Our machine-builder customers keep asking for a really small double-acting air cylinder that they can bolt in and pipe up the same day. It works flaps, latches and small levers in assembly and packing machines. It swings about its mount at the back while the rod end is pinned to the lever. Stroke is 1 in. At 6 bar it has to move up to 4 kg along the rod, both ways, and it should run at up to 300 mm/s. If it can't do both at once, tell me where the limit is. Shop air can go up to 10 bar. These machines cycle all shift, so hitting the end of the stroke has to be normal duty. It's indoors, with clean, dry air and no oil in the lines.

Space is tight. With the rod in, I want no more than 80 mm from the mount's pivot to the lever's pin. Keep it under 25 mm thick in the direction of those pins and under 55 mm wide, air fittings included, with the tubes led off along the cylinder. Under 150 g complete. It should swing 45 degrees to each side. The lever has a 1/8 in pin, the machine's base has two No. 10 screws 10.5 mm apart, and the tubes are 5/32 in outside. Leave somewhere readable for the type and pressure limit.

We expect about 1,500 a year. It's a mid-priced product: cost matters, but a cylinder that leaks or cracks costs us the customer. We mill, turn, grind and do sheet work in house. Suppliers nearby cast, forge, stamp, extrude, weld, mould plastics and rubber, heat-treat, plate and anodise, and catalogue parts arrive in days.

## Design

**How much bore 4 kg needs**

Lifted straight up, 4 kg is 39 N, and the worse direction is inward, where the rod takes part of the piston's area. I want a 1/4 in rod, because it must hold a thread at each end. With a 7/16 in bore the ring is 97 − 32 = 65 mm², which gives 39 N at 6 bar: exactly the load, with nothing for friction. A 1/2 in bore has 126.7 mm², so it pushes 76 N and pulls 57 N. The load is then 52% of the push and just under 70% of the pull. That leaves 18 N inward for seal friction and acceleration. A 5/8 in bore would also do, but adds 3.2 mm to the height for force that nobody asked for.

**Fitting it into 80 mm**

The obvious form is a round tube with an end cap at each end. Each cap must hold a fitting 8.8 mm across and about 4 mm of joint, so 13 mm. Two caps, 25.4 mm of stroke, a 6 mm piston and the end stops make 59 mm. With a pivot 13 mm behind and the lever's pin 7 mm ahead, that is 79 mm, with almost nothing to spare. In a solid block the ports can sit beside the bore's ends instead of beyond them, and the body comes to 43.3 mm. It needs no rolling tools either, so at 1,500 a year I mill it from 28.6 × 19.05 mm aluminium 6061-T6 bar.

The flat section suits the 25 mm limit. The mounting screws stand beside the bore, 10 mm out, so the height is only the bore and two 3.2 mm walls. At 10 bar the wall round the rear counterbore sees 1 MPa × 7.1 / 2.4 = 3 MPa. The bores step down from rear to front (14.3, 12.7 and 11.1 mm), so all are cut from one side in one set-up and share an axis. The bore is honed, hard anodised and polished for the sliding seal.

Both ports are 10-32 threads in one long side, 6 mm above the axis, in the corner without a mounting screw. A 1.2 mm drilling leads from each to its chamber. At 300 mm/s the air in it moves at 126.7 × 300 / 1.13 = 34 m/s, which is no throttle. The rear drilling opens in the counterbore and the front one beside the rod bush, so the piston's seal rubs over neither, at work or at assembly.

**Closing the rear and hanging it on a pivot**

A screwed plug would close the bore, but needs a large thread as well as a seal. A plain plug held by the pivot bracket itself would push on thin sheet with 160 N at 10 bar, and taking the bracket off would open the cylinder. So a 6.35 mm aluminium plate goes between. It traps a turned plug in a pocket and takes the bracket's screws on the diagonal that the plate's screws leave free. Its own screws are sunk, because the bracket's back passes partly over their heads.

The bracket is folded from 2.5 mm S355 sheet and the foot from 2 mm sheet of the same steel. Both are laser-cut, which needs no press tool. A 3.14 mm pin with an E-clip joins them. Its head is sunk into the foot, since a round head on the foot would stand its full height below the body, which could then not lie flat against a machine. The foot swings 57 degrees each way before its web meets a corner of the bracket.

**Stopping the load every stroke**

A metal stop gives almost nothing, so the blow would be very high, and adjustable air cushions would add a plunger, a seal and a needle screw at each end. I put a 2 mm urethane ring at each end, standing 0.9 mm out of its seat. I limit the arriving energy to 0.04 J: 4 kg at 140 mm/s, or 0.9 kg at 300 mm/s. I estimate that a ring then gives 0.5 mm and the mount sees 250 N, still to be tested. Full load at full speed carries ½ × 4 × 0.3² = 0.18 J. By estimate that uses 0.8 of the 0.9 mm and puts 580 N on the mount.

With 250 N along the rod, the eye's stud carries 250 / 7.5 mm² = 33 MPa at its relief, the piston screw 250 / 5.9 = 42 MPa, and the pivot pin 16 MPa in double shear and 125 × 2.5 / 3.04 = 103 MPa in bending. The bracket is the hard one. A pull at the pin twists its back between two diagonal screws. In 1.21 mm sheet I estimate 570 MPa at the bend reliefs, which full load at full speed makes 570 × 580 / 250 = 1,320 MPa, with 325 MPa on the web of a 1.52 mm foot. A throttle opened too far could then break the mount and drop the load.

So the bracket is 2.5 mm thick and the foot 2 mm, which divides these stresses by 4.3 and 1.73. The sheet grows outward, so that the heads of the base's screws pass between the bracket's flanges at 45 degrees, and that lengthens the arms: by a fifth from the reliefs to the flanges, and 1.7 times from the screws' heads to the foot's cheeks, on a foot 1.04 times as high. At 580 N that leaves 1,320 × 1.2 / 4.3 = 368 MPa on the bracket and 325 × 1.7 × 1.04 / 1.73 = 332 MPa on the foot. Soft DC01 would bend at the second, so the foot is of S355 too, which has only 23 MPa in hand there, too little on an estimate: the web's stress must be worked out in full before release. The first is just over that steel's yield of 355 MPa, so the bracket's back and bends are case-hardened to 55 HRC, 0.2 mm deep. Under that skin 368 × 2.1 / 2.5 = 309 MPa is left, and the core's yield after that heat must be measured. The pin holes stay soft. These are estimates, and the mount must pass the endurance test before release.

**Rod, piston and seals**

The 6.31 mm rod is ground 303 stainless, running in a phosphor bronze bush with a 5 mm land outside the seal. The bush goes in from the rear and its flange bears on the floor of the bore, so neither air nor blows can drive it out. The brass piston's skirt is the rod's second bearing. Sliding seals are 1.78 mm O-rings squeezed by just under a fifth; static ones have 1 mm cord.

The rod is round all along, since flats would cut its seal. It is held instead by a hex key in the piston screw while the eye is tightened. The eye is turned from 5/16 in square steel bar and takes a bought bronze bush for the 1/8 in pin.

**Air lines and assembly**

Straight fittings would stand out sideways, and each tube would then need its bend as well, so I buy swivelling push-in elbows for 5/32 in tube. There is no cable. The machine supplies the valve, two exhaust throttles and filtered air. With the air dumped, nothing holds a lifted load. The buyer has yet to say whether it may sink; if not, the ports need pilot-operated check valves.

Bush, seals and front ring are pressed in as a set. The greased rod and piston follow from the rear, then the eye, plug, plate, bracket, foot and pin. Elbows and label come last. Service runs backwards, with the load propped and the air off before the plate is loosened. The eye has the weaker thread locker, so it comes off before the piston screw. With the rod out, the bush can be pushed back by its nose to reach the rod seal.

**Against the brief**

- Stroke 1 in: met, 31.4 mm between the rings less the 6 mm piston, so 25.4 mm.
- 4 kg both ways at 6 bar: not shown yet, with 18 N left inward before friction and 9 N after my estimate of it; friction and the start off the rings to be tested. At 4 bar the pull is 38 N, so it would not lift 4 kg.
- 300 mm/s: allowed up to 0.9 kg; to be tested.
- 4 kg and 300 mm/s together: missed. The limit is 140 mm/s at 4 kg. Anything faster is a mishap, after which the bracket must be checked for cracks and the foot for bending.
- 10 bar: low stress in the body, and the elbows are rated for it; proof and leak tests to come.
- All-shift duty, on dry air without oil: to be tested. Bore, rod and seals are greased for life at assembly. At 250 N I estimate 570 × 1.2 / 4.3 = 159 MPa at the bracket's reliefs and, at 45 degrees, 140 × 1.7 × 1.04 / 1.73 = 143 MPa on the foot's web, both under half the yield of S355.
- Pivot to pin, rod in: met, 69.5 mm.
- Thickness and width: met, 20.3 mm of 25 from the body's underside to the tip of the pivot pin, and 50 mm of 55 over the elbows, with the foot swung.
- Mass: met by estimate, 125 g of 150, of which the body is 47 g, the bracket and foot 22 g and the elbows 23 g.
- Swing of 45 degrees: met by the mount, at 57. If the machine's base is wide and flat, a rear elbow turned backwards touches it at about 36 degrees, and its tube sooner, so on that side it must be turned forwards and tilted past the front one.
- 1/8 in pin, No. 10 screws, 5/32 in tube: met. The bush's 3.23 mm bore closes by at most its 0.03 mm of grip, round a 3.18 mm pin; the slots are 5.1 mm wide for 4.83 mm screws, 10.5 mm apart; the elbows are bought for that tube.
- Marking: met for room, with a 30 × 21.6 mm label on top; its text is still to be set.
- 1,500 a year: met in the choice of processes; only the urethane ring needs a mould.
- Price: not costed; pieces, bought parts and assembly must be priced before release.

The rod has no wiper. The air is clean, but whether packing dust reaches the rod is still to be asked of the buyer; if it does, the bush needs a wiper. The cylinder is no guide either: side loads belong to the lever.

design.py (build123d, millimetres) builds the pieces and their assembly, and ends with product, the parts list, where each made piece names the folder of its shop programs. Its other words: bodies: what moves as one, the first standing still; joins: how the copies of a body hold; joints: a tree, each at 0 in the pose drawn; lifted: off the floor for this move; flexible: thin and springy; stops: copies that meet at the end of a range; order: each copy with the way it comes from, and how far; show: about six seconds of the product at work; yearly: how many are made in a year; spec: the ratings, loads, sizes and flows of such a product; drives: what moves each axis; tools: tool points with their payload.

FILE: design.py
"""Miniature double-acting air cylinder, 1/2 in bore x 1 in stroke, with rod eye, pivot mount and two push-in elbows."""

import math

from build123d import *


INCH = 25.4

# Unified threads: major diameter, pitch and tap drill
NO6 = {"d": 3.51, "pitch": INCH / 32, "drill": 2.7}  # 6-32 UNC
NO8 = {"d": 4.17, "pitch": INCH / 32, "drill": 3.4}  # 8-32 UNC
NO10 = {"d": 4.83, "pitch": INCH / 32, "drill": 4.1}  # 10-32 UNF
DRILL_POINT = 118
EDGE, SMALL_EDGE = 0.3, 0.15  # broken edges

# Ratings
BORE = INCH / 2
STROKE = INCH
ROD_NOMINAL = INCH / 4
WORK_BAR, MOST_BAR = 6, 10
PUSH = math.pi / 4 * BORE**2 * WORK_BAR / 10  # 76 N
MOST_PUSH = PUSH * MOST_BAR / WORK_BAR
END_BLOW = 250  # N on eye and mount when a bumper stops 0.04 J

# Sliding O-rings to AS568, nitrile 70 Shore A, greased
CORD, GLAND_W = 1.78, 2.4
ROD_SEAL_ID, ROD_GLAND_D = 6.07, 9.2  # size 010
PISTON_SEAL_ID, PISTON_GLAND_D = 9.25, 9.8  # size 012

# Static O-rings round the plug and the rod bush, metric, squeezed by a fifth
STATIC_CORD, STATIC_GLAND_W, STATIC_GLAND_DEPTH = 1, 1.3, 0.78
PLUG_SEAL_ID, BUSH_SEAL_ID = 12.5, 9.5

# Bumpers of urethane, 90 Shore A, one at each end of the stroke
BUMPER_ID, BUMPER_OD, BUMPER_T = 8, 11, 2
BUMPER_GIVE = 0.9  # how far each stands out of its seat
BUMPER_SEAT, BUMPER_GRIP = BUMPER_T - BUMPER_GIVE, 0.3  # the seats are dovetails, so much tighter at their lip
VENTS, VENT_W, VENT_DEPTH = 3, 1, 0.4

# Body, of 1-1/8 x 3/4 in bar
BODY_L, BODY_W, BODY_H, BODY_R = 43.3, 9 / 8 * INCH, 3 / 4 * INCH, 0.4
AXIS_Z = BODY_H / 2
PLUG_BORE, PLUG_BORE_L = 9 / 16 * INCH, 5.55  # counterbore at the rear, wider than the piston's seal
BUSH_BORE, BUSH_SEAT = 7 / 16 * INCH, 38.6  # seat of the rod bush, from the bore's floor on
LEAD_IN, LEAD_ANGLE = 0.35, 30  # radial size of the cone that takes the piston's seal into the bore
SEAT_LEAD_IN = 0.25  # the same for the static seals
MOUNT_Y, MOUNT_Z = 10, 5.8  # screw pattern, two holes on a diagonal
MOUNT_THREAD, MOUNT_DRILL = 8.5, 11  # depths in each end face
PORT_X, PORT_Z = (6.3, BODY_L - 5), 6  # above the bore's axis
PORT_THREAD, PORT_DRILL = 6, 7.3  # depths
FEED_D, FEED_DEPTH = 1.2, 12.3  # air ways from the floors of the ports
REAR_FEED = (PORT_X[0] - 1.4, PORT_Z)  # x, z: it opens into the counterbore, so that no seal ever crosses it
FRONT_FEED = (PORT_X[1] - 1.15, PORT_Z - 0.8)  # it opens beside the rod bush, beyond the seal's travel
BODY_HOLES = [(-MOUNT_Y, MOUNT_Z), (MOUNT_Y, -MOUNT_Z)]
BRACKET_HOLES = [(-y, z) for y, z in BODY_HOLES]

# Rear plug; its flange is trapped under the adapter plate, and centres it
POCKET_D, POCKET_DEPTH = 16.1, 1.5  # in the plate
PLUG_FLANGE_D, PLUG_FLANGE_T = POCKET_D - 0.1, POCKET_DEPTH - 0.1
PLUG_D, PLUG_L = PLUG_BORE - 0.1, 4
PLUG_X = -POCKET_DEPTH  # the air holds it on the pocket's floor
PLUG_GLAND_AT, PLUG_GLAND_D = 1.9, PLUG_BORE - 2 * STATIC_GLAND_DEPTH

# Piston, clamped on the rod's end by a 6-32 cap screw and bonded there, which seals the joint
PISTON_X = PLUG_X + PLUG_L + BUMPER_GIVE
PISTON_D = BORE - 0.1
PISTON_SKIRT, PISTON_LAND = 2.8, 0.8  # behind and before the seal; the skirt is the rod's second bearing
PISTON_L = PISTON_SKIRT + GLAND_W + PISTON_LAND
SOCKET_L = 1.5  # for the rod, which it keeps in line
PISTON_SINK_D, PISTON_SINK_DEPTH = 6.2, 3  # for the screw's head

# Rod bush, pressed in from the rear; it bears on the rod over one diameter, three quarters of it outside the seal
BUSH_X = PISTON_X + PISTON_L + STROKE + BUMPER_GIVE
BUSH_OUT, BUSH_NOSE_D = 1.7, 10.5  # its nose stands out of the body
BUSH_L, BUSH_D = BODY_L + BUSH_OUT - BUSH_X, BUSH_BORE + 0.02  # 0.045 tight in the anodised seat
BUSH_FLANGE_D, BUSH_FLANGE_L = 12.5, 0.8
BUSH_SHOULDER = BUSH_SEAT - BUSH_X
BUSH_GLAND_AT = BUMPER_SEAT + 0.8  # the rod seal's groove
BUSH_SEAL_AT, BUSH_SEAL_D = 5, BUSH_BORE - 2 * STATIC_GLAND_DEPTH  # the static seal's groove

# Rod, round from end to end, so that nothing cuts its seal; a key in the piston screw holds it while the eye is tightened
ROD_D = ROD_NOMINAL - 0.04
ROD_OUT = 2.8  # beyond the body when drawn in
ROD_X = PISTON_X + PISTON_L - SOCKET_L
ROD_L = BODY_L + ROD_OUT - ROD_X
ROD_LEAD_IN, ROD_LEAD_ANGLE = 0.4, 20  # its tip is smaller than the fitted seal's bore
ROD_THREAD, ROD_DRILL = 9, 11  # depths of the 8-32 UNC thread for the eye
ROD_REAR_THREAD, ROD_REAR_DRILL = 6.5, 8.5  # the same of the 6-32 UNC thread for the piston screw

# Rod eye, of 5/16 in square bar, for a 1/8 in pin
EYE_A, EYE_L, EYE_CORNER_D, EYE_END_R = 5 / 16 * INCH, 8.2, 10.2, 1.8
EYE_HOLE_AT, EYE_SINK_D = 4, 5.1
EYE_STUD_L = 7.5  # 8-32 UNC
RELIEF_D, RELIEF_W, STUD_TIP = 3.1, 1.3, 0.55  # run-out and tip chamfer of the stud
EYE_BUSH_ID, EYE_BUSH_OD = 0.127 * INCH, 3 / 16 * INCH  # the bore is sold oversize, and closes to a running fit as it is pressed in
EYE_BUSH_GRIP = 0.03
EYE_X = ROD_X + ROD_L
ROD_TURN = 10  # the round rod turns freely

# Cap screws 6-32 UNC, ASME B18.3
HEAD_D, HEAD_H, KEY_AF, KEY_DEPTH = 5.74, 3.5, 7 / 64 * INCH, 1.8
LONG_SCREW_L, BRACKET_SCREW_L, SHORT_SCREW_L, SCREW_HOLE = 3 / 8 * INCH, 5 / 16 * INCH, INCH / 4, 3.8

# Adapter plate
PLATE_T, PLATE_W, PLATE_H, PLATE_R = INCH / 4, INCH, BODY_H, 0.8
SINK_D, SINK_DEPTH = 6.5, 3.65  # the counterbores open through the plate's sides
BRACKET_PILOT_D, BRACKET_PILOT_H = 2.4, 1  # centres the bracket

# Clevis bracket, 2.5 mm sheet
BRACKET_T, BEND_R = 2.5, 1
BRACKET_SPAN = 14.5  # over the flanges; the heads of the base's screws pass between them
PIVOT_REACH = 13  # from the plate to the pin
NOSE_R = INCH / 8  # metal round the pin, on bracket and foot
FLANGE_R, TAB_R = 2.5, 1.2
BEND_RELIEF_W = 3.2  # wide and round, since the pull on the pin passes it
BRACKET_PILOT_HOLE = 2.7
CASE_HRC, CASE_DEPTH, CASE_REACH = 55, 0.2, 7  # back and bends are case-hardened against the end blows; the pin's holes stay soft
PIVOT_HOLE = 3.2
PIVOT_X = -PLATE_T - PIVOT_REACH

# Pivot foot, 2 mm sheet; its cheeks stay just within the body's height
FOOT_T, FOOT_L, FOOT_H = 2, 16, 13.78  # height from its sole to the pin
FOOT_GAP = BRACKET_SPAN + 0.5
FOOT_SPAN = FOOT_GAP + 2 * FOOT_T
SLOT_W, SLOT_PITCH = 5.1, 10.5  # open slots for two No. 10 screws
FOOT_SWING, FOOT_LIMIT = 53, 57  # from straight behind; at the limit, to each side, its web meets a corner of the bracket

# Pivot pin, with an E-clip for a 1/8 in shaft to ASME B27.7
PIN_D, PIN_HEAD_D = 3.14, 4.7  # the head is a 90 degree cone, flush with the foot
PIN_SINK_D = PIN_HEAD_D + 0.4  # in the foot; it leaves the pin 0.2 of end play
PIN_GRIP, PIN_TIP = FOOT_SPAN, 0.75
CLIP_GROOVE_D, CLIP_OD, CLIP_T, CLIP_BACK_D, CLIP_MOUTH, CLIP_PRONG = 2.4, 5.8, 0.38, 4.2, 2, 1.2
PIN_GROOVE_W = 0.5
PIN_L = PIN_GRIP + PIN_GROOVE_W + PIN_TIP
CLIP_TURN = -85

# Swivel push-in elbow, 10-32 UNF to 5/32 in tube; heights from the port's face
GASKET_D, GASKET_T = 8.2, 1
ELBOW_THREAD_L, ELBOW_HEX, ELBOW_HEX_H, ELBOW_HEX_CORNER_D = 5, 8, 3.6, 8.8
ELBOW_NECK_D = 7.4
ELBOW_STEM_D, ELBOW_STEM_TOP, ELBOW_WAY = 5, 11, 2.5
ELBOW_D, ELBOW_FOOT, ELBOW_AXIS, ELBOW_ARM_D = 9, 7.5, 15, 7.9
ELBOW_FOOT_D, ELBOW_FOOT_L, ELBOW_KNEE_R = 8.8, 3, 4.3  # the leg flares to its foot; the knee is a rounded mitre
ELBOW_BARREL, ELBOW_SLEEVE_D, ELBOW_SLEEVE_END = (3.4, 11.8), 7.6, 15.8
COLLET_D, COLLET_NECK_D, COLLET_T, COLLET_L, ELBOW_REACH = 7.4, 5.6, 1.9, 7, 18.8
COLLET_BEAD_D, COLLET_BEAD_L, COLLET_PLAY = 6.4, 1.5, 1
TUBE_D, TUBE_DEPTH = 4, 14
ELBOW_AIM = (156, 2)  # from +x, downward

# Label, left blank
LABEL_L, LABEL_W, LABEL_T, LABEL_R = 30, 21.6, 0.1, 1.6
LABEL_AT = (20, 3)

UP = (Align.CENTER, Align.CENTER, Align.MIN)
DOWN = (Align.CENTER, Align.CENTER, Align.MAX)


def half_section(points):
    """The half section of a round piece about z, from (diameter, z) corners."""
    with BuildSketch(Plane.XZ) as section:
        with BuildLine():
            Polyline([(d / 2, z) for d, z in points], close=True)
        make_face()
    return section.sketch


def blind_hole(d, depth, drill_d, drill_depth):
    """A tapped or plain hole from z = 0 down, with its drilled end and the drill's point."""
    point = drill_d / 2 / math.tan(math.radians(DRILL_POINT / 2))
    step = [(d, -depth), (drill_d, -depth)] if d > drill_d else []
    with BuildPart() as hole:
        revolve(half_section([(0, 0), (d, 0), *step, (drill_d, -drill_depth), (0, -drill_depth - point)]), Axis.Z)
    return hole.part


def run_of(rise, angle=LEAD_ANGLE):
    """Length of a lead-in cone of that radial size."""
    return rise / math.tan(math.radians(angle))


def groove(outside_d, root_d, width):
    """The room of an O-ring's groove on the outside of a round piece, from z = 0 up."""
    with BuildPart() as room:
        Cylinder(outside_d / 2, width, align=UP)
        Hole(root_d / 2)
    return room.part


def make_body():
    """Along x from the rear face, about the bore's axis."""
    rear, front = Plane.YZ.rotated((0, 0, 180)), Plane.YZ.offset(BODY_L)
    port_face = Plane(origin=(0, BODY_W / 2, 0), x_dir=(1, 0, 0), z_dir=(0, 1, 0))
    cavity = [
        (0, 0), (PLUG_BORE + 2 * SEAT_LEAD_IN, 0), (PLUG_BORE, run_of(SEAT_LEAD_IN)),
        (PLUG_BORE, PLUG_BORE_L), (BORE + 2 * LEAD_IN, PLUG_BORE_L), (BORE, PLUG_BORE_L + run_of(LEAD_IN)),
        (BORE, BUSH_SEAT), (BUSH_BORE + 2 * SEAT_LEAD_IN, BUSH_SEAT), (BUSH_BORE, BUSH_SEAT + run_of(SEAT_LEAD_IN)), (BUSH_BORE, BODY_L), (0, BODY_L),
    ]
    mount_hole = blind_hole(NO6["d"], MOUNT_THREAD, NO6["drill"], MOUNT_DRILL)
    feed_hole = blind_hole(FEED_D, FEED_DEPTH, FEED_D, FEED_DEPTH)
    with BuildPart() as body:
        with BuildSketch(Plane.YZ):
            RectangleRounded(BODY_W, BODY_H, BODY_R)
        extrude(amount=BODY_L)
        chamfer(body.faces().filter_by(Axis.X).edges(), EDGE)
        revolve(half_section(cavity).rotate(Axis.Y, 90), Axis.X, mode=Mode.SUBTRACT)
        with Locations([rear * Pos(-y, z) for y, z in BODY_HOLES] + [front * Pos(y, z) for y, z in BODY_HOLES]):
            add(mount_hole, mode=Mode.SUBTRACT)
        with Locations([port_face * Pos(x, -PORT_Z) for x in PORT_X]):
            Cylinder(NO10["d"] / 2, PORT_THREAD, align=DOWN, mode=Mode.SUBTRACT)
            Cylinder(NO10["drill"] / 2, PORT_DRILL, align=DOWN, mode=Mode.SUBTRACT)
        with Locations([port_face * Pos(x, -z) for x, z in (REAR_FEED, FRONT_FEED)]):
            add(feed_hole, mode=Mode.SUBTRACT)
    return body.part


def make_rear_plug():
    """Its outer face, which bears on the adapter plate, is z = 0; the bumper sits in the other."""
    floor, lip = PLUG_L - BUMPER_SEAT, BUMPER_OD - BUMPER_GRIP
    with BuildPart() as plug:
        Cylinder(PLUG_FLANGE_D / 2, PLUG_FLANGE_T, align=UP)
        Cylinder(PLUG_D / 2, PLUG_L, align=UP)
        chamfer(plug.edges().filter_by(GeomType.CIRCLE).sort_by(Axis.Z)[0], EDGE)
        chamfer(plug.edges().filter_by(GeomType.CIRCLE).sort_by(Axis.Z)[-1], SMALL_EDGE)
        with Locations((0, 0, PLUG_GLAND_AT)):
            add(groove(PLUG_D, PLUG_GLAND_D, STATIC_GLAND_W), mode=Mode.SUBTRACT)
        seat = [(0, floor), (BUMPER_OD, floor), (lip, PLUG_L - SMALL_EDGE), (lip + 2 * SMALL_EDGE, PLUG_L), (0, PLUG_L)]
        revolve(half_section(seat), Axis.Z, mode=Mode.SUBTRACT)
    return plug.part


def make_bumper():
    """Alike on both faces, so that it goes in either way round."""
    with BuildPart() as bumper:
        Cylinder(BUMPER_OD / 2, BUMPER_T, align=UP)
        Hole(BUMPER_ID / 2)
        for z, turn in ((0, 0), (BUMPER_T, 180 / VENTS)):
            with Locations((0, 0, z)), PolarLocations(BUMPER_OD / 2, VENTS, start_angle=turn):
                Box(BUMPER_OD / 2, VENT_W, 2 * VENT_DEPTH, mode=Mode.SUBTRACT)
    return bumper.part


def make_piston():
    """Its rear face is z = 0."""
    with BuildPart() as piston:
        Cylinder(PISTON_D / 2, PISTON_L, align=UP)
        with Locations((0, 0, PISTON_L)):
            CounterBoreHole(SCREW_HOLE / 2, ROD_NOMINAL / 2, SOCKET_L)
        Cylinder(PISTON_SINK_D / 2, PISTON_SINK_DEPTH, align=UP, mode=Mode.SUBTRACT)
        ends = piston.faces().filter_by(Axis.Z).sort_by(Axis.Z)
        chamfer(ends[0].edges() + ends[-1].edges(), SMALL_EDGE)
        with Locations((0, 0, PISTON_SKIRT)):
            add(groove(PISTON_D, PISTON_GLAND_D, GLAND_W), mode=Mode.SUBTRACT)
    return piston.part


def make_rod_bush():
    """The spigot that carries the bumper ends at z = 0; the flange bears on the bore's floor."""
    flange, face, lip = BUSH_SHOULDER - BUSH_FLANGE_L, BUSH_L - BUSH_OUT, BUMPER_ID + BUMPER_GRIP
    outline = [
        (ROD_NOMINAL + 2 * SMALL_EDGE, 0), (lip - 2 * SMALL_EDGE, 0), (lip, SMALL_EDGE), (BUMPER_ID, BUMPER_SEAT), (BUSH_D, BUMPER_SEAT),
        (BUSH_D, flange), (BUSH_FLANGE_D, flange), (BUSH_FLANGE_D, BUSH_SHOULDER), (BUSH_D, BUSH_SHOULDER),
        (BUSH_D, face), (BUSH_NOSE_D, face + run_of((BUSH_D - BUSH_NOSE_D) / 2)), (BUSH_NOSE_D, BUSH_L - EDGE), (BUSH_NOSE_D - 2 * EDGE, BUSH_L),
        (ROD_NOMINAL, BUSH_L), (ROD_NOMINAL, run_of(SMALL_EDGE)),
    ]
    with BuildPart() as bush:
        revolve(half_section(outline), Axis.Z)
        with Locations((0, 0, BUSH_GLAND_AT)):
            Cylinder(ROD_GLAND_D / 2, GLAND_W, align=UP, mode=Mode.SUBTRACT)
        with Locations((0, 0, BUSH_SEAL_AT)):
            add(groove(BUSH_D, BUSH_SEAL_D, STATIC_GLAND_W), mode=Mode.SUBTRACT)
    return bush.part


def make_rod():
    """The end that seats in the piston is z = 0."""
    rod_end = blind_hole(NO8["d"], ROD_THREAD, NO8["drill"], ROD_DRILL)
    rear_end = blind_hole(NO6["d"], ROD_REAR_THREAD, NO6["drill"], ROD_REAR_DRILL)
    outline = [
        (0, 0), (ROD_D - 2 * EDGE, 0), (ROD_D, EDGE),
        (ROD_D, ROD_L - run_of(ROD_LEAD_IN, ROD_LEAD_ANGLE)), (ROD_D - 2 * ROD_LEAD_IN, ROD_L), (0, ROD_L),
    ]
    with BuildPart() as rod:
        revolve(half_section(outline), Axis.Z)
        with Locations(Rot(180, 0, 0)):
            add(rear_end, mode=Mode.SUBTRACT)
        with Locations((0, 0, ROD_L)):
            add(rod_end, mode=Mode.SUBTRACT)
    return rod.part


def make_rod_eye():
    """The shoulder is z = 0; the cross hole runs along x, and takes its bush from -x."""
    d = NO8["d"]
    stud = [
        (0, -EYE_STUD_L), (d - 2 * STUD_TIP, -EYE_STUD_L), (d, STUD_TIP - EYE_STUD_L),
        (d, -RELIEF_W - (d - RELIEF_D) / 2), (RELIEF_D, -RELIEF_W), (RELIEF_D, 0), (0, 0),
    ]
    with BuildPart() as eye:
        Cylinder(EYE_CORNER_D / 2, EYE_L, align=UP)
        fillet(eye.edges().sort_by(Axis.Z)[-1], EYE_END_R)
        Box(EYE_A, EYE_A, EYE_L, align=UP, mode=Mode.INTERSECT)
        revolve(half_section(stud), Axis.Z)
        with Locations(Plane(origin=(-EYE_A / 2, 0, EYE_HOLE_AT), z_dir=(-1, 0, 0))):
            CounterSinkHole(EYE_BUSH_OD / 2, EYE_SINK_D / 2, counter_sink_angle=90)
    return eye.part


def make_adapter_plate():
    """The face toward the body is z = 0, the bracket's is z = PLATE_T; x is the product's -y, and y its z."""
    with BuildPart() as plate:
        with BuildSketch():
            RectangleRounded(PLATE_W, PLATE_H, PLATE_R)
        extrude(amount=PLATE_T)
        Cylinder(POCKET_D / 2, POCKET_DEPTH, align=UP, mode=Mode.SUBTRACT)
        with Locations((0, 0, PLATE_T)):
            Cylinder(BRACKET_PILOT_D / 2, BRACKET_PILOT_H, align=UP)
        ends = plate.faces().filter_by(Axis.Z).sort_by(Axis.Z)
        chamfer(ends[0].edges() + ends[-2].outer_wire().edges() + ends[-1].edges(), EDGE)
        with Locations([(-y, z, PLATE_T) for y, z in BODY_HOLES]):
            CounterBoreHole(SCREW_HOLE / 2, SINK_D / 2, SINK_DEPTH)
        with Locations([(-y, z, PLATE_T) for y, z in BRACKET_HOLES]):
            Hole(NO6["d"] / 2)
    return plate.part


def channel(span, thickness, height):
    """A U of sheet in the plane yz, its back on z = 0."""
    with BuildSketch(Plane.YZ) as section:
        with Locations((0, height)):
            RectangleRounded(span, 2 * height, BEND_R + thickness)
            RectangleRounded(span - 2 * thickness, 2 * (height - thickness), BEND_R, mode=Mode.SUBTRACT)
        Rectangle(span, height, align=(Align.CENTER, Align.MIN), mode=Mode.INTERSECT)
    return section.sketch


def make_clevis_bracket():
    """Its back is z = 0, with the plate's x and y. Each flange gives way at one end to a tab for a screw."""
    half, bend_start = PLATE_W / 2, BRACKET_SPAN / 2 - BRACKET_T - BEND_R
    flange_w, flange_h = half + NOSE_R, PIVOT_REACH + NOSE_R
    with BuildPart() as flange:
        extrude(channel(BRACKET_SPAN, BRACKET_T, flange_h), amount=half, both=True)
        with Locations((-NOSE_R, 0, 0)):
            Box(flange_w, BRACKET_SPAN, flange_h, align=Align.MIN, mode=Mode.INTERSECT)
        fillet(flange.edges().filter_by(Axis.Y).group_by(Axis.Z)[-1], FLANGE_R)
    with BuildPart() as bracket:
        with BuildSketch() as base:
            Rectangle(PLATE_W, 2 * bend_start)
            with PolarLocations(0, 2), Locations((-half, 0)):
                Rectangle(half - NOSE_R - BEND_RELIEF_W, PLATE_H / 2, align=Align.MIN)
            fillet([v for v in base.vertices() if abs(v.Y) > BRACKET_SPAN / 2], TAB_R)
            with PolarLocations(0, 2), Locations((-NOSE_R - BEND_RELIEF_W / 2, bend_start)):
                Circle(BEND_RELIEF_W / 2, mode=Mode.SUBTRACT)
        extrude(amount=BRACKET_T)
        with PolarLocations(0, 2):
            add(flange.part)
        Hole(BRACKET_PILOT_HOLE / 2)
        with Locations([(-y, z) for y, z in BRACKET_HOLES]):
            Hole(SCREW_HOLE / 2)
        with Locations(Plane.XZ * Pos(0, PIVOT_REACH)):
            Hole(PIVOT_HOLE / 2)
    return bracket.part


def cheek_tangent():
    """Where a cheek's sloping edge, which starts at the end of the bend, runs into the nose: (x, z)."""
    dx, dz = FOOT_L / 2, FOOT_T + BEND_R - FOOT_H
    angle = math.atan2(dz, dx) + math.acos(NOSE_R / math.hypot(dx, dz))
    return NOSE_R * math.cos(angle), FOOT_H + NOSE_R * math.sin(angle)


def make_pivot_foot():
    """Its sole is z = 0; the pin runs along y, with its head sunk in the cheek at -y."""
    (x, z), root = cheek_tangent(), FOOT_T + BEND_R
    with BuildPart() as foot:
        extrude(channel(FOOT_SPAN, FOOT_T, FOOT_H + 2 * NOSE_R), amount=FOOT_L / 2, both=True)
        with BuildSketch(Plane.XZ):
            with BuildLine():
                Polyline((-x, z), (-FOOT_L / 2, root), (-FOOT_L / 2, 0), (FOOT_L / 2, 0), (FOOT_L / 2, root), (x, z))
                ThreePointArc((x, z), (0, FOOT_H + NOSE_R), (-x, z))
            make_face()
        extrude(amount=FOOT_SPAN, both=True, mode=Mode.INTERSECT)
        with BuildSketch():
            with Locations((-SLOT_PITCH, 0), (SLOT_PITCH, 0)):
                SlotCenterToCenter(SLOT_PITCH, SLOT_W)
        extrude(amount=FOOT_T, mode=Mode.SUBTRACT)
        with Locations(Plane(origin=(0, -FOOT_SPAN / 2, FOOT_H), z_dir=(0, -1, 0))):
            CounterSinkHole(PIVOT_HOLE / 2, PIN_SINK_D / 2, counter_sink_angle=90)
    return foot.part


def make_pivot_pin():
    """The flat of its countersunk head is z = 0."""
    with BuildPart() as pin:
        Cylinder(PIN_D / 2, PIN_L, align=UP)
        Cone(PIN_HEAD_D / 2, PIN_D / 2, (PIN_HEAD_D - PIN_D) / 2, align=UP)
        chamfer(pin.edges().sort_by(Axis.Z)[-1], EDGE)
        with BuildSketch(Plane.XY.offset(PIN_GRIP)):
            Circle(PIN_D / 2)
            Circle(CLIP_GROOVE_D / 2, mode=Mode.SUBTRACT)
        extrude(amount=PIN_GROOVE_W, mode=Mode.SUBTRACT)
    return pin.part


def make_label():
    with BuildPart() as label:
        with BuildSketch():
            RectangleRounded(LABEL_L, LABEL_W, LABEL_R)
        extrude(amount=LABEL_T)
    return label.part


# Bought parts


def make_o_ring(inside, cord):
    with BuildPart() as ring:
        Torus((inside + cord) / 2, cord / 2)
    return ring.part


def make_cap_screw(length):
    with BuildPart() as screw:
        Cylinder(HEAD_D / 2, HEAD_H, align=UP)
        Cylinder(NO6["d"] / 2, length, align=DOWN)
        rims = screw.edges().filter_by(GeomType.CIRCLE).sort_by(Axis.Z)
        chamfer([rims[0], rims[-1]], EDGE)
        with BuildSketch(Plane.XY.offset(HEAD_H)):
            RegularPolygon(KEY_AF / 2, 6, major_radius=False)
        extrude(amount=-KEY_DEPTH, mode=Mode.SUBTRACT)
    return screw.part


def make_e_clip():
    """Open toward +x; three prongs lie in the groove."""
    throat, rim = CLIP_MOUTH / 2, CLIP_OD / 2
    with BuildPart() as clip:
        with BuildSketch():
            Circle(rim)
            Circle(CLIP_BACK_D / 2, mode=Mode.SUBTRACT)
            Rectangle(rim, CLIP_BACK_D, align=(Align.MIN, Align.CENTER))
            Rectangle(rim, CLIP_PRONG, align=(Align.MAX, Align.CENTER))
            Circle(rim, mode=Mode.INTERSECT)
            Circle(CLIP_GROOVE_D / 2, mode=Mode.SUBTRACT)
            Polygon((0, -throat), (CLIP_PRONG, -throat), (rim, -CLIP_MOUTH), (rim, CLIP_MOUTH), (CLIP_PRONG, throat), (0, throat), align=None, mode=Mode.SUBTRACT)
        extrude(amount=CLIP_T)
    return clip.part


def make_eye_bush():
    with BuildPart() as bush:
        Cylinder((EYE_BUSH_OD + EYE_BUSH_GRIP) / 2, EYE_A)
        Hole(EYE_BUSH_ID / 2)
        chamfer(bush.edges().filter_by(GeomType.CIRCLE), SMALL_EDGE)
    return bush.part


def make_port_gasket():
    with BuildPart() as gasket:
        Cylinder(GASKET_D / 2, GASKET_T, align=UP)
        Hole(NO10["d"] / 2)
    return gasket.part


def make_elbow_stem():
    """The port's face is z = 0."""
    tip, top = GASKET_T - ELBOW_THREAD_L, GASKET_T + ELBOW_HEX_H
    outline = [
        (ELBOW_WAY, tip), (NO10["d"] - 2 * STUD_TIP, tip), (NO10["d"], tip + STUD_TIP), (NO10["d"], GASKET_T),
        (ELBOW_HEX, GASKET_T), (ELBOW_HEX_CORNER_D, GASKET_T + EDGE), (ELBOW_HEX_CORNER_D, top - EDGE), (ELBOW_HEX, top),
        (ELBOW_NECK_D, top), (ELBOW_NECK_D, ELBOW_FOOT), (ELBOW_STEM_D, ELBOW_FOOT), (ELBOW_STEM_D, ELBOW_STEM_TOP), (ELBOW_WAY, ELBOW_STEM_TOP),
    ]
    with BuildPart() as stem:
        revolve(half_section(outline), Axis.Z)
        with BuildSketch():
            RegularPolygon(ELBOW_HEX / 2, 6, major_radius=False)
        extrude(amount=ELBOW_AXIS, both=True, mode=Mode.INTERSECT)
    return stem.part


def make_elbow_body():
    """It swivels on the stem about z; the tube comes in from +x."""
    tube_axis = Plane.YZ.shift_origin((0, 0, ELBOW_AXIS))
    start, end = ELBOW_BARREL
    step = (ELBOW_D - ELBOW_ARM_D) / 2
    barrel = [
        (0, start - step), (ELBOW_ARM_D, start - step), (ELBOW_D, start), (ELBOW_D, end - EDGE), (ELBOW_D - 2 * EDGE, end),
        (ELBOW_SLEEVE_D, end), (ELBOW_SLEEVE_D, ELBOW_SLEEVE_END - EDGE), (ELBOW_SLEEVE_D - 2 * EDGE, ELBOW_SLEEVE_END), (0, ELBOW_SLEEVE_END),
    ]
    with BuildPart() as body:
        with BuildLine() as bend:
            Polyline((0, 0, ELBOW_FOOT), (0, 0, ELBOW_AXIS), (end, 0, ELBOW_AXIS))
        with BuildSketch(Plane.XY.offset(ELBOW_FOOT)):
            Circle(ELBOW_ARM_D / 2)
        sweep(path=bend.line, transition=Transition.RIGHT)
        with BuildSketch(Plane.XZ), Locations((-ELBOW_D / 2, ELBOW_AXIS + ELBOW_D / 2)):
            RectangleRounded(2 * ELBOW_REACH, 2 * ELBOW_REACH, ELBOW_KNEE_R, align=(Align.MIN, Align.MAX))
        extrude(amount=ELBOW_D, both=True, mode=Mode.INTERSECT)
        with Locations((0, 0, ELBOW_FOOT)):
            Cone(ELBOW_FOOT_D / 2, ELBOW_ARM_D / 2, ELBOW_FOOT_L, align=UP)
        revolve(tube_axis * half_section(barrel), Axis(tube_axis.origin, tube_axis.z_dir))
        Cylinder(ELBOW_STEM_D / 2, ELBOW_STEM_TOP, align=UP, mode=Mode.SUBTRACT)
        Cylinder(ELBOW_WAY / 2, ELBOW_AXIS + ELBOW_WAY / 4, align=UP, mode=Mode.SUBTRACT)
        with Locations(tube_axis.offset(ELBOW_REACH)):
            Cylinder(COLLET_NECK_D / 2, COLLET_L, align=DOWN, mode=Mode.SUBTRACT)
            Cylinder(TUBE_D / 2, TUBE_DEPTH, align=DOWN, mode=Mode.SUBTRACT)
            Cylinder(ELBOW_WAY / 2 - SMALL_EDGE, ELBOW_REACH, align=DOWN, mode=Mode.SUBTRACT)
        with Locations(tube_axis.offset(ELBOW_REACH - COLLET_L - COLLET_PLAY)):
            Cylinder(COLLET_BEAD_D / 2, COLLET_BEAD_L + COLLET_PLAY, align=UP, mode=Mode.SUBTRACT)
    return body.part


def make_elbow_collet():
    """In the coordinates of the elbow's body."""
    mouth = Plane.YZ.shift_origin((0, 0, ELBOW_AXIS)).offset(ELBOW_REACH)
    with BuildPart() as collet:
        with Locations(mouth):
            Cylinder(COLLET_D / 2, COLLET_T, align=DOWN)
        fillet(collet.edges().filter_by(GeomType.CIRCLE), EDGE)
        with Locations(mouth.offset(-COLLET_L)):
            Cylinder(COLLET_BEAD_D / 2, COLLET_BEAD_L, align=UP)
        with Locations(mouth):
            Cylinder(COLLET_NECK_D / 2, COLLET_L, align=DOWN)
            Hole(TUBE_D / 2)
    return collet.part


# Places


def on_axis(x, turn=0):
    """A round piece's z along the bore, with its x down."""
    return Pos(x, 0, AXIS_Z) * Rot(turn, 0, 0) * Rot(0, 90, 0)


def on_rear(x, y=0, z=0):
    """A piece's z away from the rear face."""
    return Plane(origin=(x, y, AXIS_Z + z), x_dir=(0, -1, 0), z_dir=(-1, 0, 0)).location


def on_port(x, aim=0):
    return Plane(origin=(x, BODY_W / 2, AXIS_Z + PORT_Z), x_dir=(1, 0, 0), z_dir=(0, 1, 0)).location * Rot(0, 0, aim)


def on_pivot(z, turn=0):
    return Pos(PIVOT_X, 0, AXIS_Z + z) * Rot(0, 0, turn)


if __name__ == "__main__":
    long_screw, short_screw, bumper = make_cap_screw(LONG_SCREW_L), make_cap_screw(SHORT_SCREW_L), make_bumper()
    bracket_screw = make_cap_screw(BRACKET_SCREW_L)
    gasket, stem, elbow, collet = make_port_gasket(), make_elbow_stem(), make_elbow_body(), make_elbow_collet()
    assembly = Compound(children=[
        Pos(0, 0, AXIS_Z) * make_body(),  # Body-1
        on_axis(BUSH_X) * make_rod_bush(),  # Rod bush-1
        on_axis(BUSH_X + BUSH_GLAND_AT + GLAND_W / 2) * make_o_ring(ROD_SEAL_ID, CORD),  # Rod seal-1
        on_axis(BUSH_X + BUSH_SEAL_AT + STATIC_GLAND_W / 2) * make_o_ring(BUSH_SEAL_ID, STATIC_CORD),  # Bush seal-1
        on_axis(PLUG_X) * make_rear_plug(),  # Rear plug-1
        on_axis(PLUG_X + PLUG_GLAND_AT + STATIC_GLAND_W / 2) * make_o_ring(PLUG_SEAL_ID, STATIC_CORD),  # Plug seal-1
        *[on_axis(x) * bumper for x in (PISTON_X - BUMPER_T, BUSH_X - BUMPER_GIVE)],  # Bumper
        on_axis(PISTON_X) * make_piston(),  # Piston-1
        on_axis(PISTON_X + PISTON_SKIRT + GLAND_W / 2) * make_o_ring(PISTON_SEAL_ID, CORD),  # Piston seal-1
        on_rear(PISTON_X + PISTON_SINK_DEPTH) * short_screw,  # Piston screw-1
        on_axis(ROD_X, ROD_TURN) * make_rod(),  # Piston rod-1
        on_axis(EYE_X, ROD_TURN) * make_rod_eye(),  # Rod eye-1
        on_axis(EYE_X + EYE_HOLE_AT, ROD_TURN) * Rot(0, 90, 0) * make_eye_bush(),  # Eye bush-1
        on_rear(0) * make_adapter_plate(),  # Adapter plate-1
        *[on_rear(SINK_DEPTH - PLATE_T, y, z) * long_screw for y, z in BODY_HOLES],  # Plate screw
        on_rear(-PLATE_T) * make_clevis_bracket(),  # Clevis bracket-1
        *[on_rear(-PLATE_T - BRACKET_T, y, z) * bracket_screw for y, z in BRACKET_HOLES],  # Bracket screw
        on_pivot(0, 90 - FOOT_SWING) * Rot(90, 0, 0) * Pos(0, 0, -FOOT_H) * make_pivot_foot(),  # Pivot foot-1
        on_pivot(FOOT_SPAN / 2 - PIN_GRIP) * make_pivot_pin(),  # Pivot pin-1
        on_pivot(FOOT_SPAN / 2, CLIP_TURN) * make_e_clip(),  # E-clip-1
        *[on_port(x) * gasket for x in PORT_X],  # Port gasket
        *[on_port(x) * stem for x in PORT_X],  # Elbow stem
        *[on_port(x, aim) * elbow for x, aim in zip(PORT_X, ELBOW_AIM)],  # Elbow body
        *[on_port(x, aim) * collet for x, aim in zip(PORT_X, ELBOW_AIM)],  # Elbow collet
        Pos(*LABEL_AT, BODY_H) * make_label(),  # Label-1
    ])


def thread(size, male, start, end):
    return {"male": male, "d": size["d"], "pitch": round(size["pitch"], 4), "from": list(start), "to": list(end)}


ELBOW = "push-in elbow 10-32 UNF, 5/32 in tube, swivelling, nickel-plated brass, 10 bar"
PORT_AT = [[x, BODY_W / 2, AXIS_Z + PORT_Z] for x in PORT_X]
MOUTH_AT = [list((on_port(x, aim) * Pos(ELBOW_REACH - 1, 0, ELBOW_AXIS)).position) for x, aim in zip(PORT_X, ELBOW_AIM)]
FEED_AT = [[x, math.sqrt((d / 2) ** 2 - z**2), AXIS_Z + z] for (x, z), d in ((REAR_FEED, PLUG_BORE), (FRONT_FEED, BORE))]
EYE_AT = [EYE_X + EYE_HOLE_AT, 0, AXIS_Z]
EYE_UP = [0, -math.sin(math.radians(ROD_TURN)), math.cos(math.radians(ROD_TURN))]
CLIP_BACK = [-math.cos(math.radians(CLIP_TURN)), -math.sin(math.radians(CLIP_TURN)), 0]
FOOT_OUT = [-math.cos(math.radians(FOOT_SWING)), math.sin(math.radians(FOOT_SWING)), 0]
PIVOT_RANGE = [FOOT_SWING - FOOT_LIMIT, FOOT_SWING + FOOT_LIMIT]
REARWARD, FORWARD, PORT_SIDE = [-1, 0, 0], [1, 0, 0], [0, 1, 0]

product = {
    "name": "Miniature air cylinder, 1/2 in bore x 1 in stroke, with rod eye and pivot mount",
    "yearly": 1500,
    "pieces": {
        "Body": {"folder": "body", "material": "aluminium 6061-T6", "finish": "#aeb097 anodised aluminium", "threads": [
            *[thread(NO6, False, (x, y, z), (x + way * MOUNT_THREAD, y, z)) for x, way in ((0, 1), (BODY_L, -1)) for y, z in BODY_HOLES],
            *[thread(NO10, False, (x, BODY_W / 2, PORT_Z), (x, BODY_W / 2 - PORT_THREAD, PORT_Z)) for x in PORT_X]]},
        "Rod bush": {"folder": "rod_bush", "material": "phosphor bronze", "finish": "bronze"},
        "Rear plug": {"folder": "rear_plug", "material": "aluminium 6061-T6", "finish": "aluminium"},
        "Bumper": {"folder": "bumper", "material": "TPU", "finish": "#d8c98a plastic"},
        "Piston": {"folder": "piston", "material": "brass C360", "finish": "brass"},
        "Piston rod": {"folder": "piston_rod", "material": "stainless steel 303", "finish": "stainless steel", "threads": [
            thread(NO6, False, (0, 0, 0), (0, 0, ROD_REAR_THREAD)), thread(NO8, False, (0, 0, ROD_L), (0, 0, ROD_L - ROD_THREAD))]},
        "Rod eye": {"folder": "rod_eye", "material": "free-cutting steel 11SMnPb30", "finish": "blackened steel", "threads": [thread(NO8, True, (0, 0, -RELIEF_W), (0, 0, -EYE_STUD_L))]},
        "Adapter plate": {"folder": "adapter_plate", "material": "aluminium 6061-T6", "finish": "aluminium", "threads": [thread(NO6, False, (-y, z, PLATE_T), (-y, z, 0)) for y, z in BRACKET_HOLES]},
        "Clevis bracket": {"folder": "clevis_bracket", "material": "structural steel S355", "finish": "blackened steel"},  # its cold-forming grade, S355MC
        "Pivot foot": {"folder": "pivot_foot", "material": "structural steel S355", "finish": "blackened steel"},  # the same grade
        "Pivot pin": {"folder": "pivot_pin", "material": "free-cutting steel 11SMnPb30", "finish": "blackened steel"},
        "Label": {"folder": "label", "material": "PET", "finish": "#e9efcf plastic"},
        "Rod seal": {"bought": f"ORING {ROD_SEAL_ID}x{CORD}", "material": "rubber NBR", "finish": "black rubber"},
        "Piston seal": {"bought": f"ORING {PISTON_SEAL_ID}x{CORD}", "material": "rubber NBR", "finish": "black rubber"},
        "Plug seal": {"bought": f"ORING {PLUG_SEAL_ID}x{STATIC_CORD}", "material": "rubber NBR", "finish": "black rubber"},
        "Bush seal": {"bought": f"ORING {BUSH_SEAL_ID}x{STATIC_CORD}", "material": "rubber NBR", "finish": "black rubber"},
        "Piston screw": {"bought": "socket cap screw 6-32 UNC x 1/4 in", "material": "alloy steel", "finish": "blackened steel", "grams": 1, "threads": [thread(NO6, True, (0, 0, 0), (0, 0, -SHORT_SCREW_L))]},
        "Eye bush": {"bought": "sintered bronze bush 1/8 x 3/16 x 5/16 in, bore 0.127 in before pressing", "material": "sintered bronze", "finish": "bronze", "grams": 0.5},
        "Plate screw": {"bought": "socket cap screw 6-32 UNC x 3/8 in, with locking patch", "material": "alloy steel", "finish": "blackened steel", "grams": 1.2, "threads": [thread(NO6, True, (0, 0, 0), (0, 0, -LONG_SCREW_L))]},
        "Bracket screw": {"bought": "socket cap screw 6-32 UNC x 5/16 in, with locking patch", "material": "alloy steel", "finish": "blackened steel", "grams": 1.1, "threads": [thread(NO6, True, (0, 0, 0), (0, 0, -BRACKET_SCREW_L))]},
        "E-clip": {"bought": "E-clip for a 1/8 in shaft, groove 2.4 x 0.5", "material": "spring steel", "finish": "blackened spring steel", "grams": 0.05, "flexible": True},
        "Port gasket": {"bought": "nylon sealing washer for 10-32 fittings", "material": "PA6", "finish": "black plastic", "grams": 0.04},
        "Elbow stem": {"bought": ELBOW, "material": "brass", "finish": "nickel", "grams": 2.9, "threads": [thread(NO10, True, (0, 0, GASKET_T), (0, 0, GASKET_T - ELBOW_THREAD_L))]},
        "Elbow body": {"bought": ELBOW, "material": "brass", "finish": "nickel", "grams": 7.5},
        "Elbow collet": {"bought": ELBOW, "material": "brass", "finish": "nickel", "grams": 1},
    },
    "bodies": {
        "cylinder": ["Body-1"],
        "rod": ["Piston-1", "Piston seal-1", "Piston screw-1", "Piston rod-1", "Rod eye-1", "Eye bush-1"],
        "foot": ["Pivot foot-1"],
        "rear elbow": ["Elbow body-1", "Elbow collet-1"],
        "front elbow": ["Elbow body-2", "Elbow collet-2"],
    },
    "joins": [
        ["Rod bush-1", "Body-1", "press"],
        ["Eye bush-1", "Rod eye-1", "press"],
        ["Bumper-1", "Rear plug-1", "press"],
        ["Bumper-2", "Rod bush-1", "press"],
        ["Piston-1", "Piston rod-1", "glue"],  # anaerobic retaining compound in the socket
        ["Piston screw-1", "Piston rod-1", "glue"],  # screwed home with strong thread locker
        ["Rod eye-1", "Piston rod-1", "glue"],  # screwed home with medium thread locker, so that it comes off first
        ["Label-1", "Body-1", "glue"],
    ],
    "joints": [
        {"name": "stroke", "type": "slide", "on": "cylinder", "moves": "rod", "at": [BODY_L, 0, AXIS_Z], "axis": FORWARD, "range": [0, STROKE]},  # the round rod also turns freely all round
        {"name": "pivot", "type": "hinge", "on": "cylinder", "moves": "foot", "at": [PIVOT_X, 0, AXIS_Z], "axis": [0, 0, 1], "range": PIVOT_RANGE},
        {"name": "rear swivel", "type": "hinge", "on": "cylinder", "moves": "rear elbow", "at": PORT_AT[0], "axis": PORT_SIDE, "lifted": True},
        {"name": "front swivel", "type": "hinge", "on": "cylinder", "moves": "front elbow", "at": PORT_AT[1], "axis": PORT_SIDE, "lifted": True},
    ],
    "stops": [
        {"joint": "stroke", "at": 0, "between": ["Piston-1", "Bumper-1"]},
        {"joint": "stroke", "at": STROKE, "between": ["Piston-1", "Bumper-2"]},
        *[{"joint": "pivot", "at": end, "between": ["Pivot foot-1", "Clevis bracket-1"]} for end in PIVOT_RANGE],
    ],
    # Supply: filtered air, regulated to 6 bar (10 at most), from the machine's 5/2 valve with its two exhaust throttles, through 5/32 in tubes;
    # its stop button dumps the air. There is nothing electric. Bore, rod and seals are greased for life at assembly (NLGI 2, for nitrile).
    # The rear elbow drives the rod out (76 N at 6 bar), the front elbow draws it in (57 N). The payload holds from 6 bar: its 39 N are
    # 52% and 68% of these, which leaves 9 N inward after the seals' friction. The peak is the push at 10 bar.
    # The throttles are set so that the load arrives with 0.04 J at most, as on any cylinder of this bore (4 kg at 140 mm/s, 0.9 kg at 300):
    # a bumper then gives 0.5 mm. Full load at full speed, 0.18 J, is a mishap that it takes in 0.8 mm, with 580 N on the mount.
    "drives": [{"joint": "stroke", "by": ["Body-1", "Piston-1"], "rated": round(PUSH), "peak": round(MOST_PUSH), "speed": 300, "brake": False}],  # outward; inward it gives three quarters
    "tools": [{"on": "Rod eye-1", "at": EYE_AT, "payload_kg": 4}],  # along the rod; pinned at both ends, the cylinder takes no side load in work
    "order": [
        {"put": ["Body-1"]},
        {"group": "gland", "steps": [
            {"put": ["Rod bush-1"]},
            {"put": ["Rod seal-1"], "from": REARWARD, "travel": 8},
            {"put": ["Bush seal-1"], "from": FORWARD, "travel": 8},
            {"put": ["Bumper-2"], "from": REARWARD, "travel": 5}]},
        {"put": ["@gland"], "from": REARWARD, "travel": 50},
        {"group": "piston and rod", "steps": [  # the rod is held in a collet
            {"put": ["Piston rod-1"]},
            {"put": ["Piston-1"], "from": REARWARD, "travel": 5},
            {"put": ["Piston screw-1"], "from": REARWARD, "travel": 14},
            {"put": ["Piston seal-1"], "from": REARWARD, "travel": 8}]},
        {"put": ["@piston and rod"], "from": REARWARD, "travel": 50},  # greased, into the greased bore
        {"group": "eye", "steps": [{"put": ["Rod eye-1"]}, {"put": ["Eye bush-1"], "from": EYE_UP, "travel": 10}]},
        {"put": ["@eye"], "from": FORWARD, "travel": 10},  # a 5/16 in spanner on its square, against a 7/64 in key in the piston screw, through the open rear
        {"group": "plug", "steps": [
            {"put": ["Rear plug-1"]},
            {"put": ["Plug seal-1"], "from": FORWARD, "travel": 6},
            {"put": ["Bumper-1"], "from": FORWARD, "travel": 5}]},
        {"put": ["@plug"], "from": REARWARD, "travel": 10},
        {"put": ["Adapter plate-1"], "from": REARWARD, "travel": 10},
        {"put": ["Plate screw-1", "Plate screw-2"], "from": REARWARD, "travel": 16},
        {"put": ["Clevis bracket-1"], "from": REARWARD, "travel": 10},
        {"put": ["Bracket screw-1", "Bracket screw-2"], "from": REARWARD, "travel": 24},
        {"put": ["Pivot foot-1"], "from": FOOT_OUT, "travel": 25},
        {"put": ["Pivot pin-1"], "from": [0, 0, -1], "travel": 26},
        {"put": ["E-clip-1"], "from": CLIP_BACK, "travel": 8},
        {"put": ["Port gasket-1", "Port gasket-2"], "from": PORT_SIDE, "travel": 5},
        *[{"put": [f"Elbow {part}-{n}" for part in ("stem", "body", "collet")], "from": PORT_SIDE, "travel": 10} for n in (1, 2)],
        {"put": ["Label-1"], "from": [0, 0, 1], "travel": 5},
    ],
    "show": [
        {"move": {"stroke": STROKE}, "seconds": 0.8},
        {"move": {"stroke": 0}, "seconds": 0.8},
        {"move": {"stroke": STROKE, "pivot": 2 * FOOT_SWING}, "seconds": 1.4},
        {"move": {"rear swivel": 80, "front swivel": -60}, "seconds": 1},
        {"move": {"stroke": 0, "pivot": 0}, "seconds": 1.4},
        {"move": {"rear swivel": 0, "front swivel": 0}, "seconds": 0.8},
    ],
    "spec": {
        "grams": 125,
        "work": [{"drive": "stroke", "by": "fluid", "out": "stroke", "travel": STROKE, "newtons": round(0.7 * PUSH), "rated": round(PUSH)}],
        "loads": [
            {"in": "Body-1", "bar": MOST_BAR},
            *[{"on": "Rod eye-1", "newtons": END_BLOW, "way": way, "at": EYE_AT} for way in (REARWARD, FORWARD)],
            {"on": "Clevis bracket-1", "newtons": END_BLOW, "way": REARWARD, "at": [PIVOT_X, 0, AXIS_Z]},
        ],
        "mates": [["Body-1", "10-32"], ["Piston rod-1", "8-32"]],
        "flows": [{"of": "air", "bar": MOST_BAR, "in": mouth, "out": out, "bore": 1} for mouth, out in zip(MOUTH_AT, FEED_AT)],
    },
}
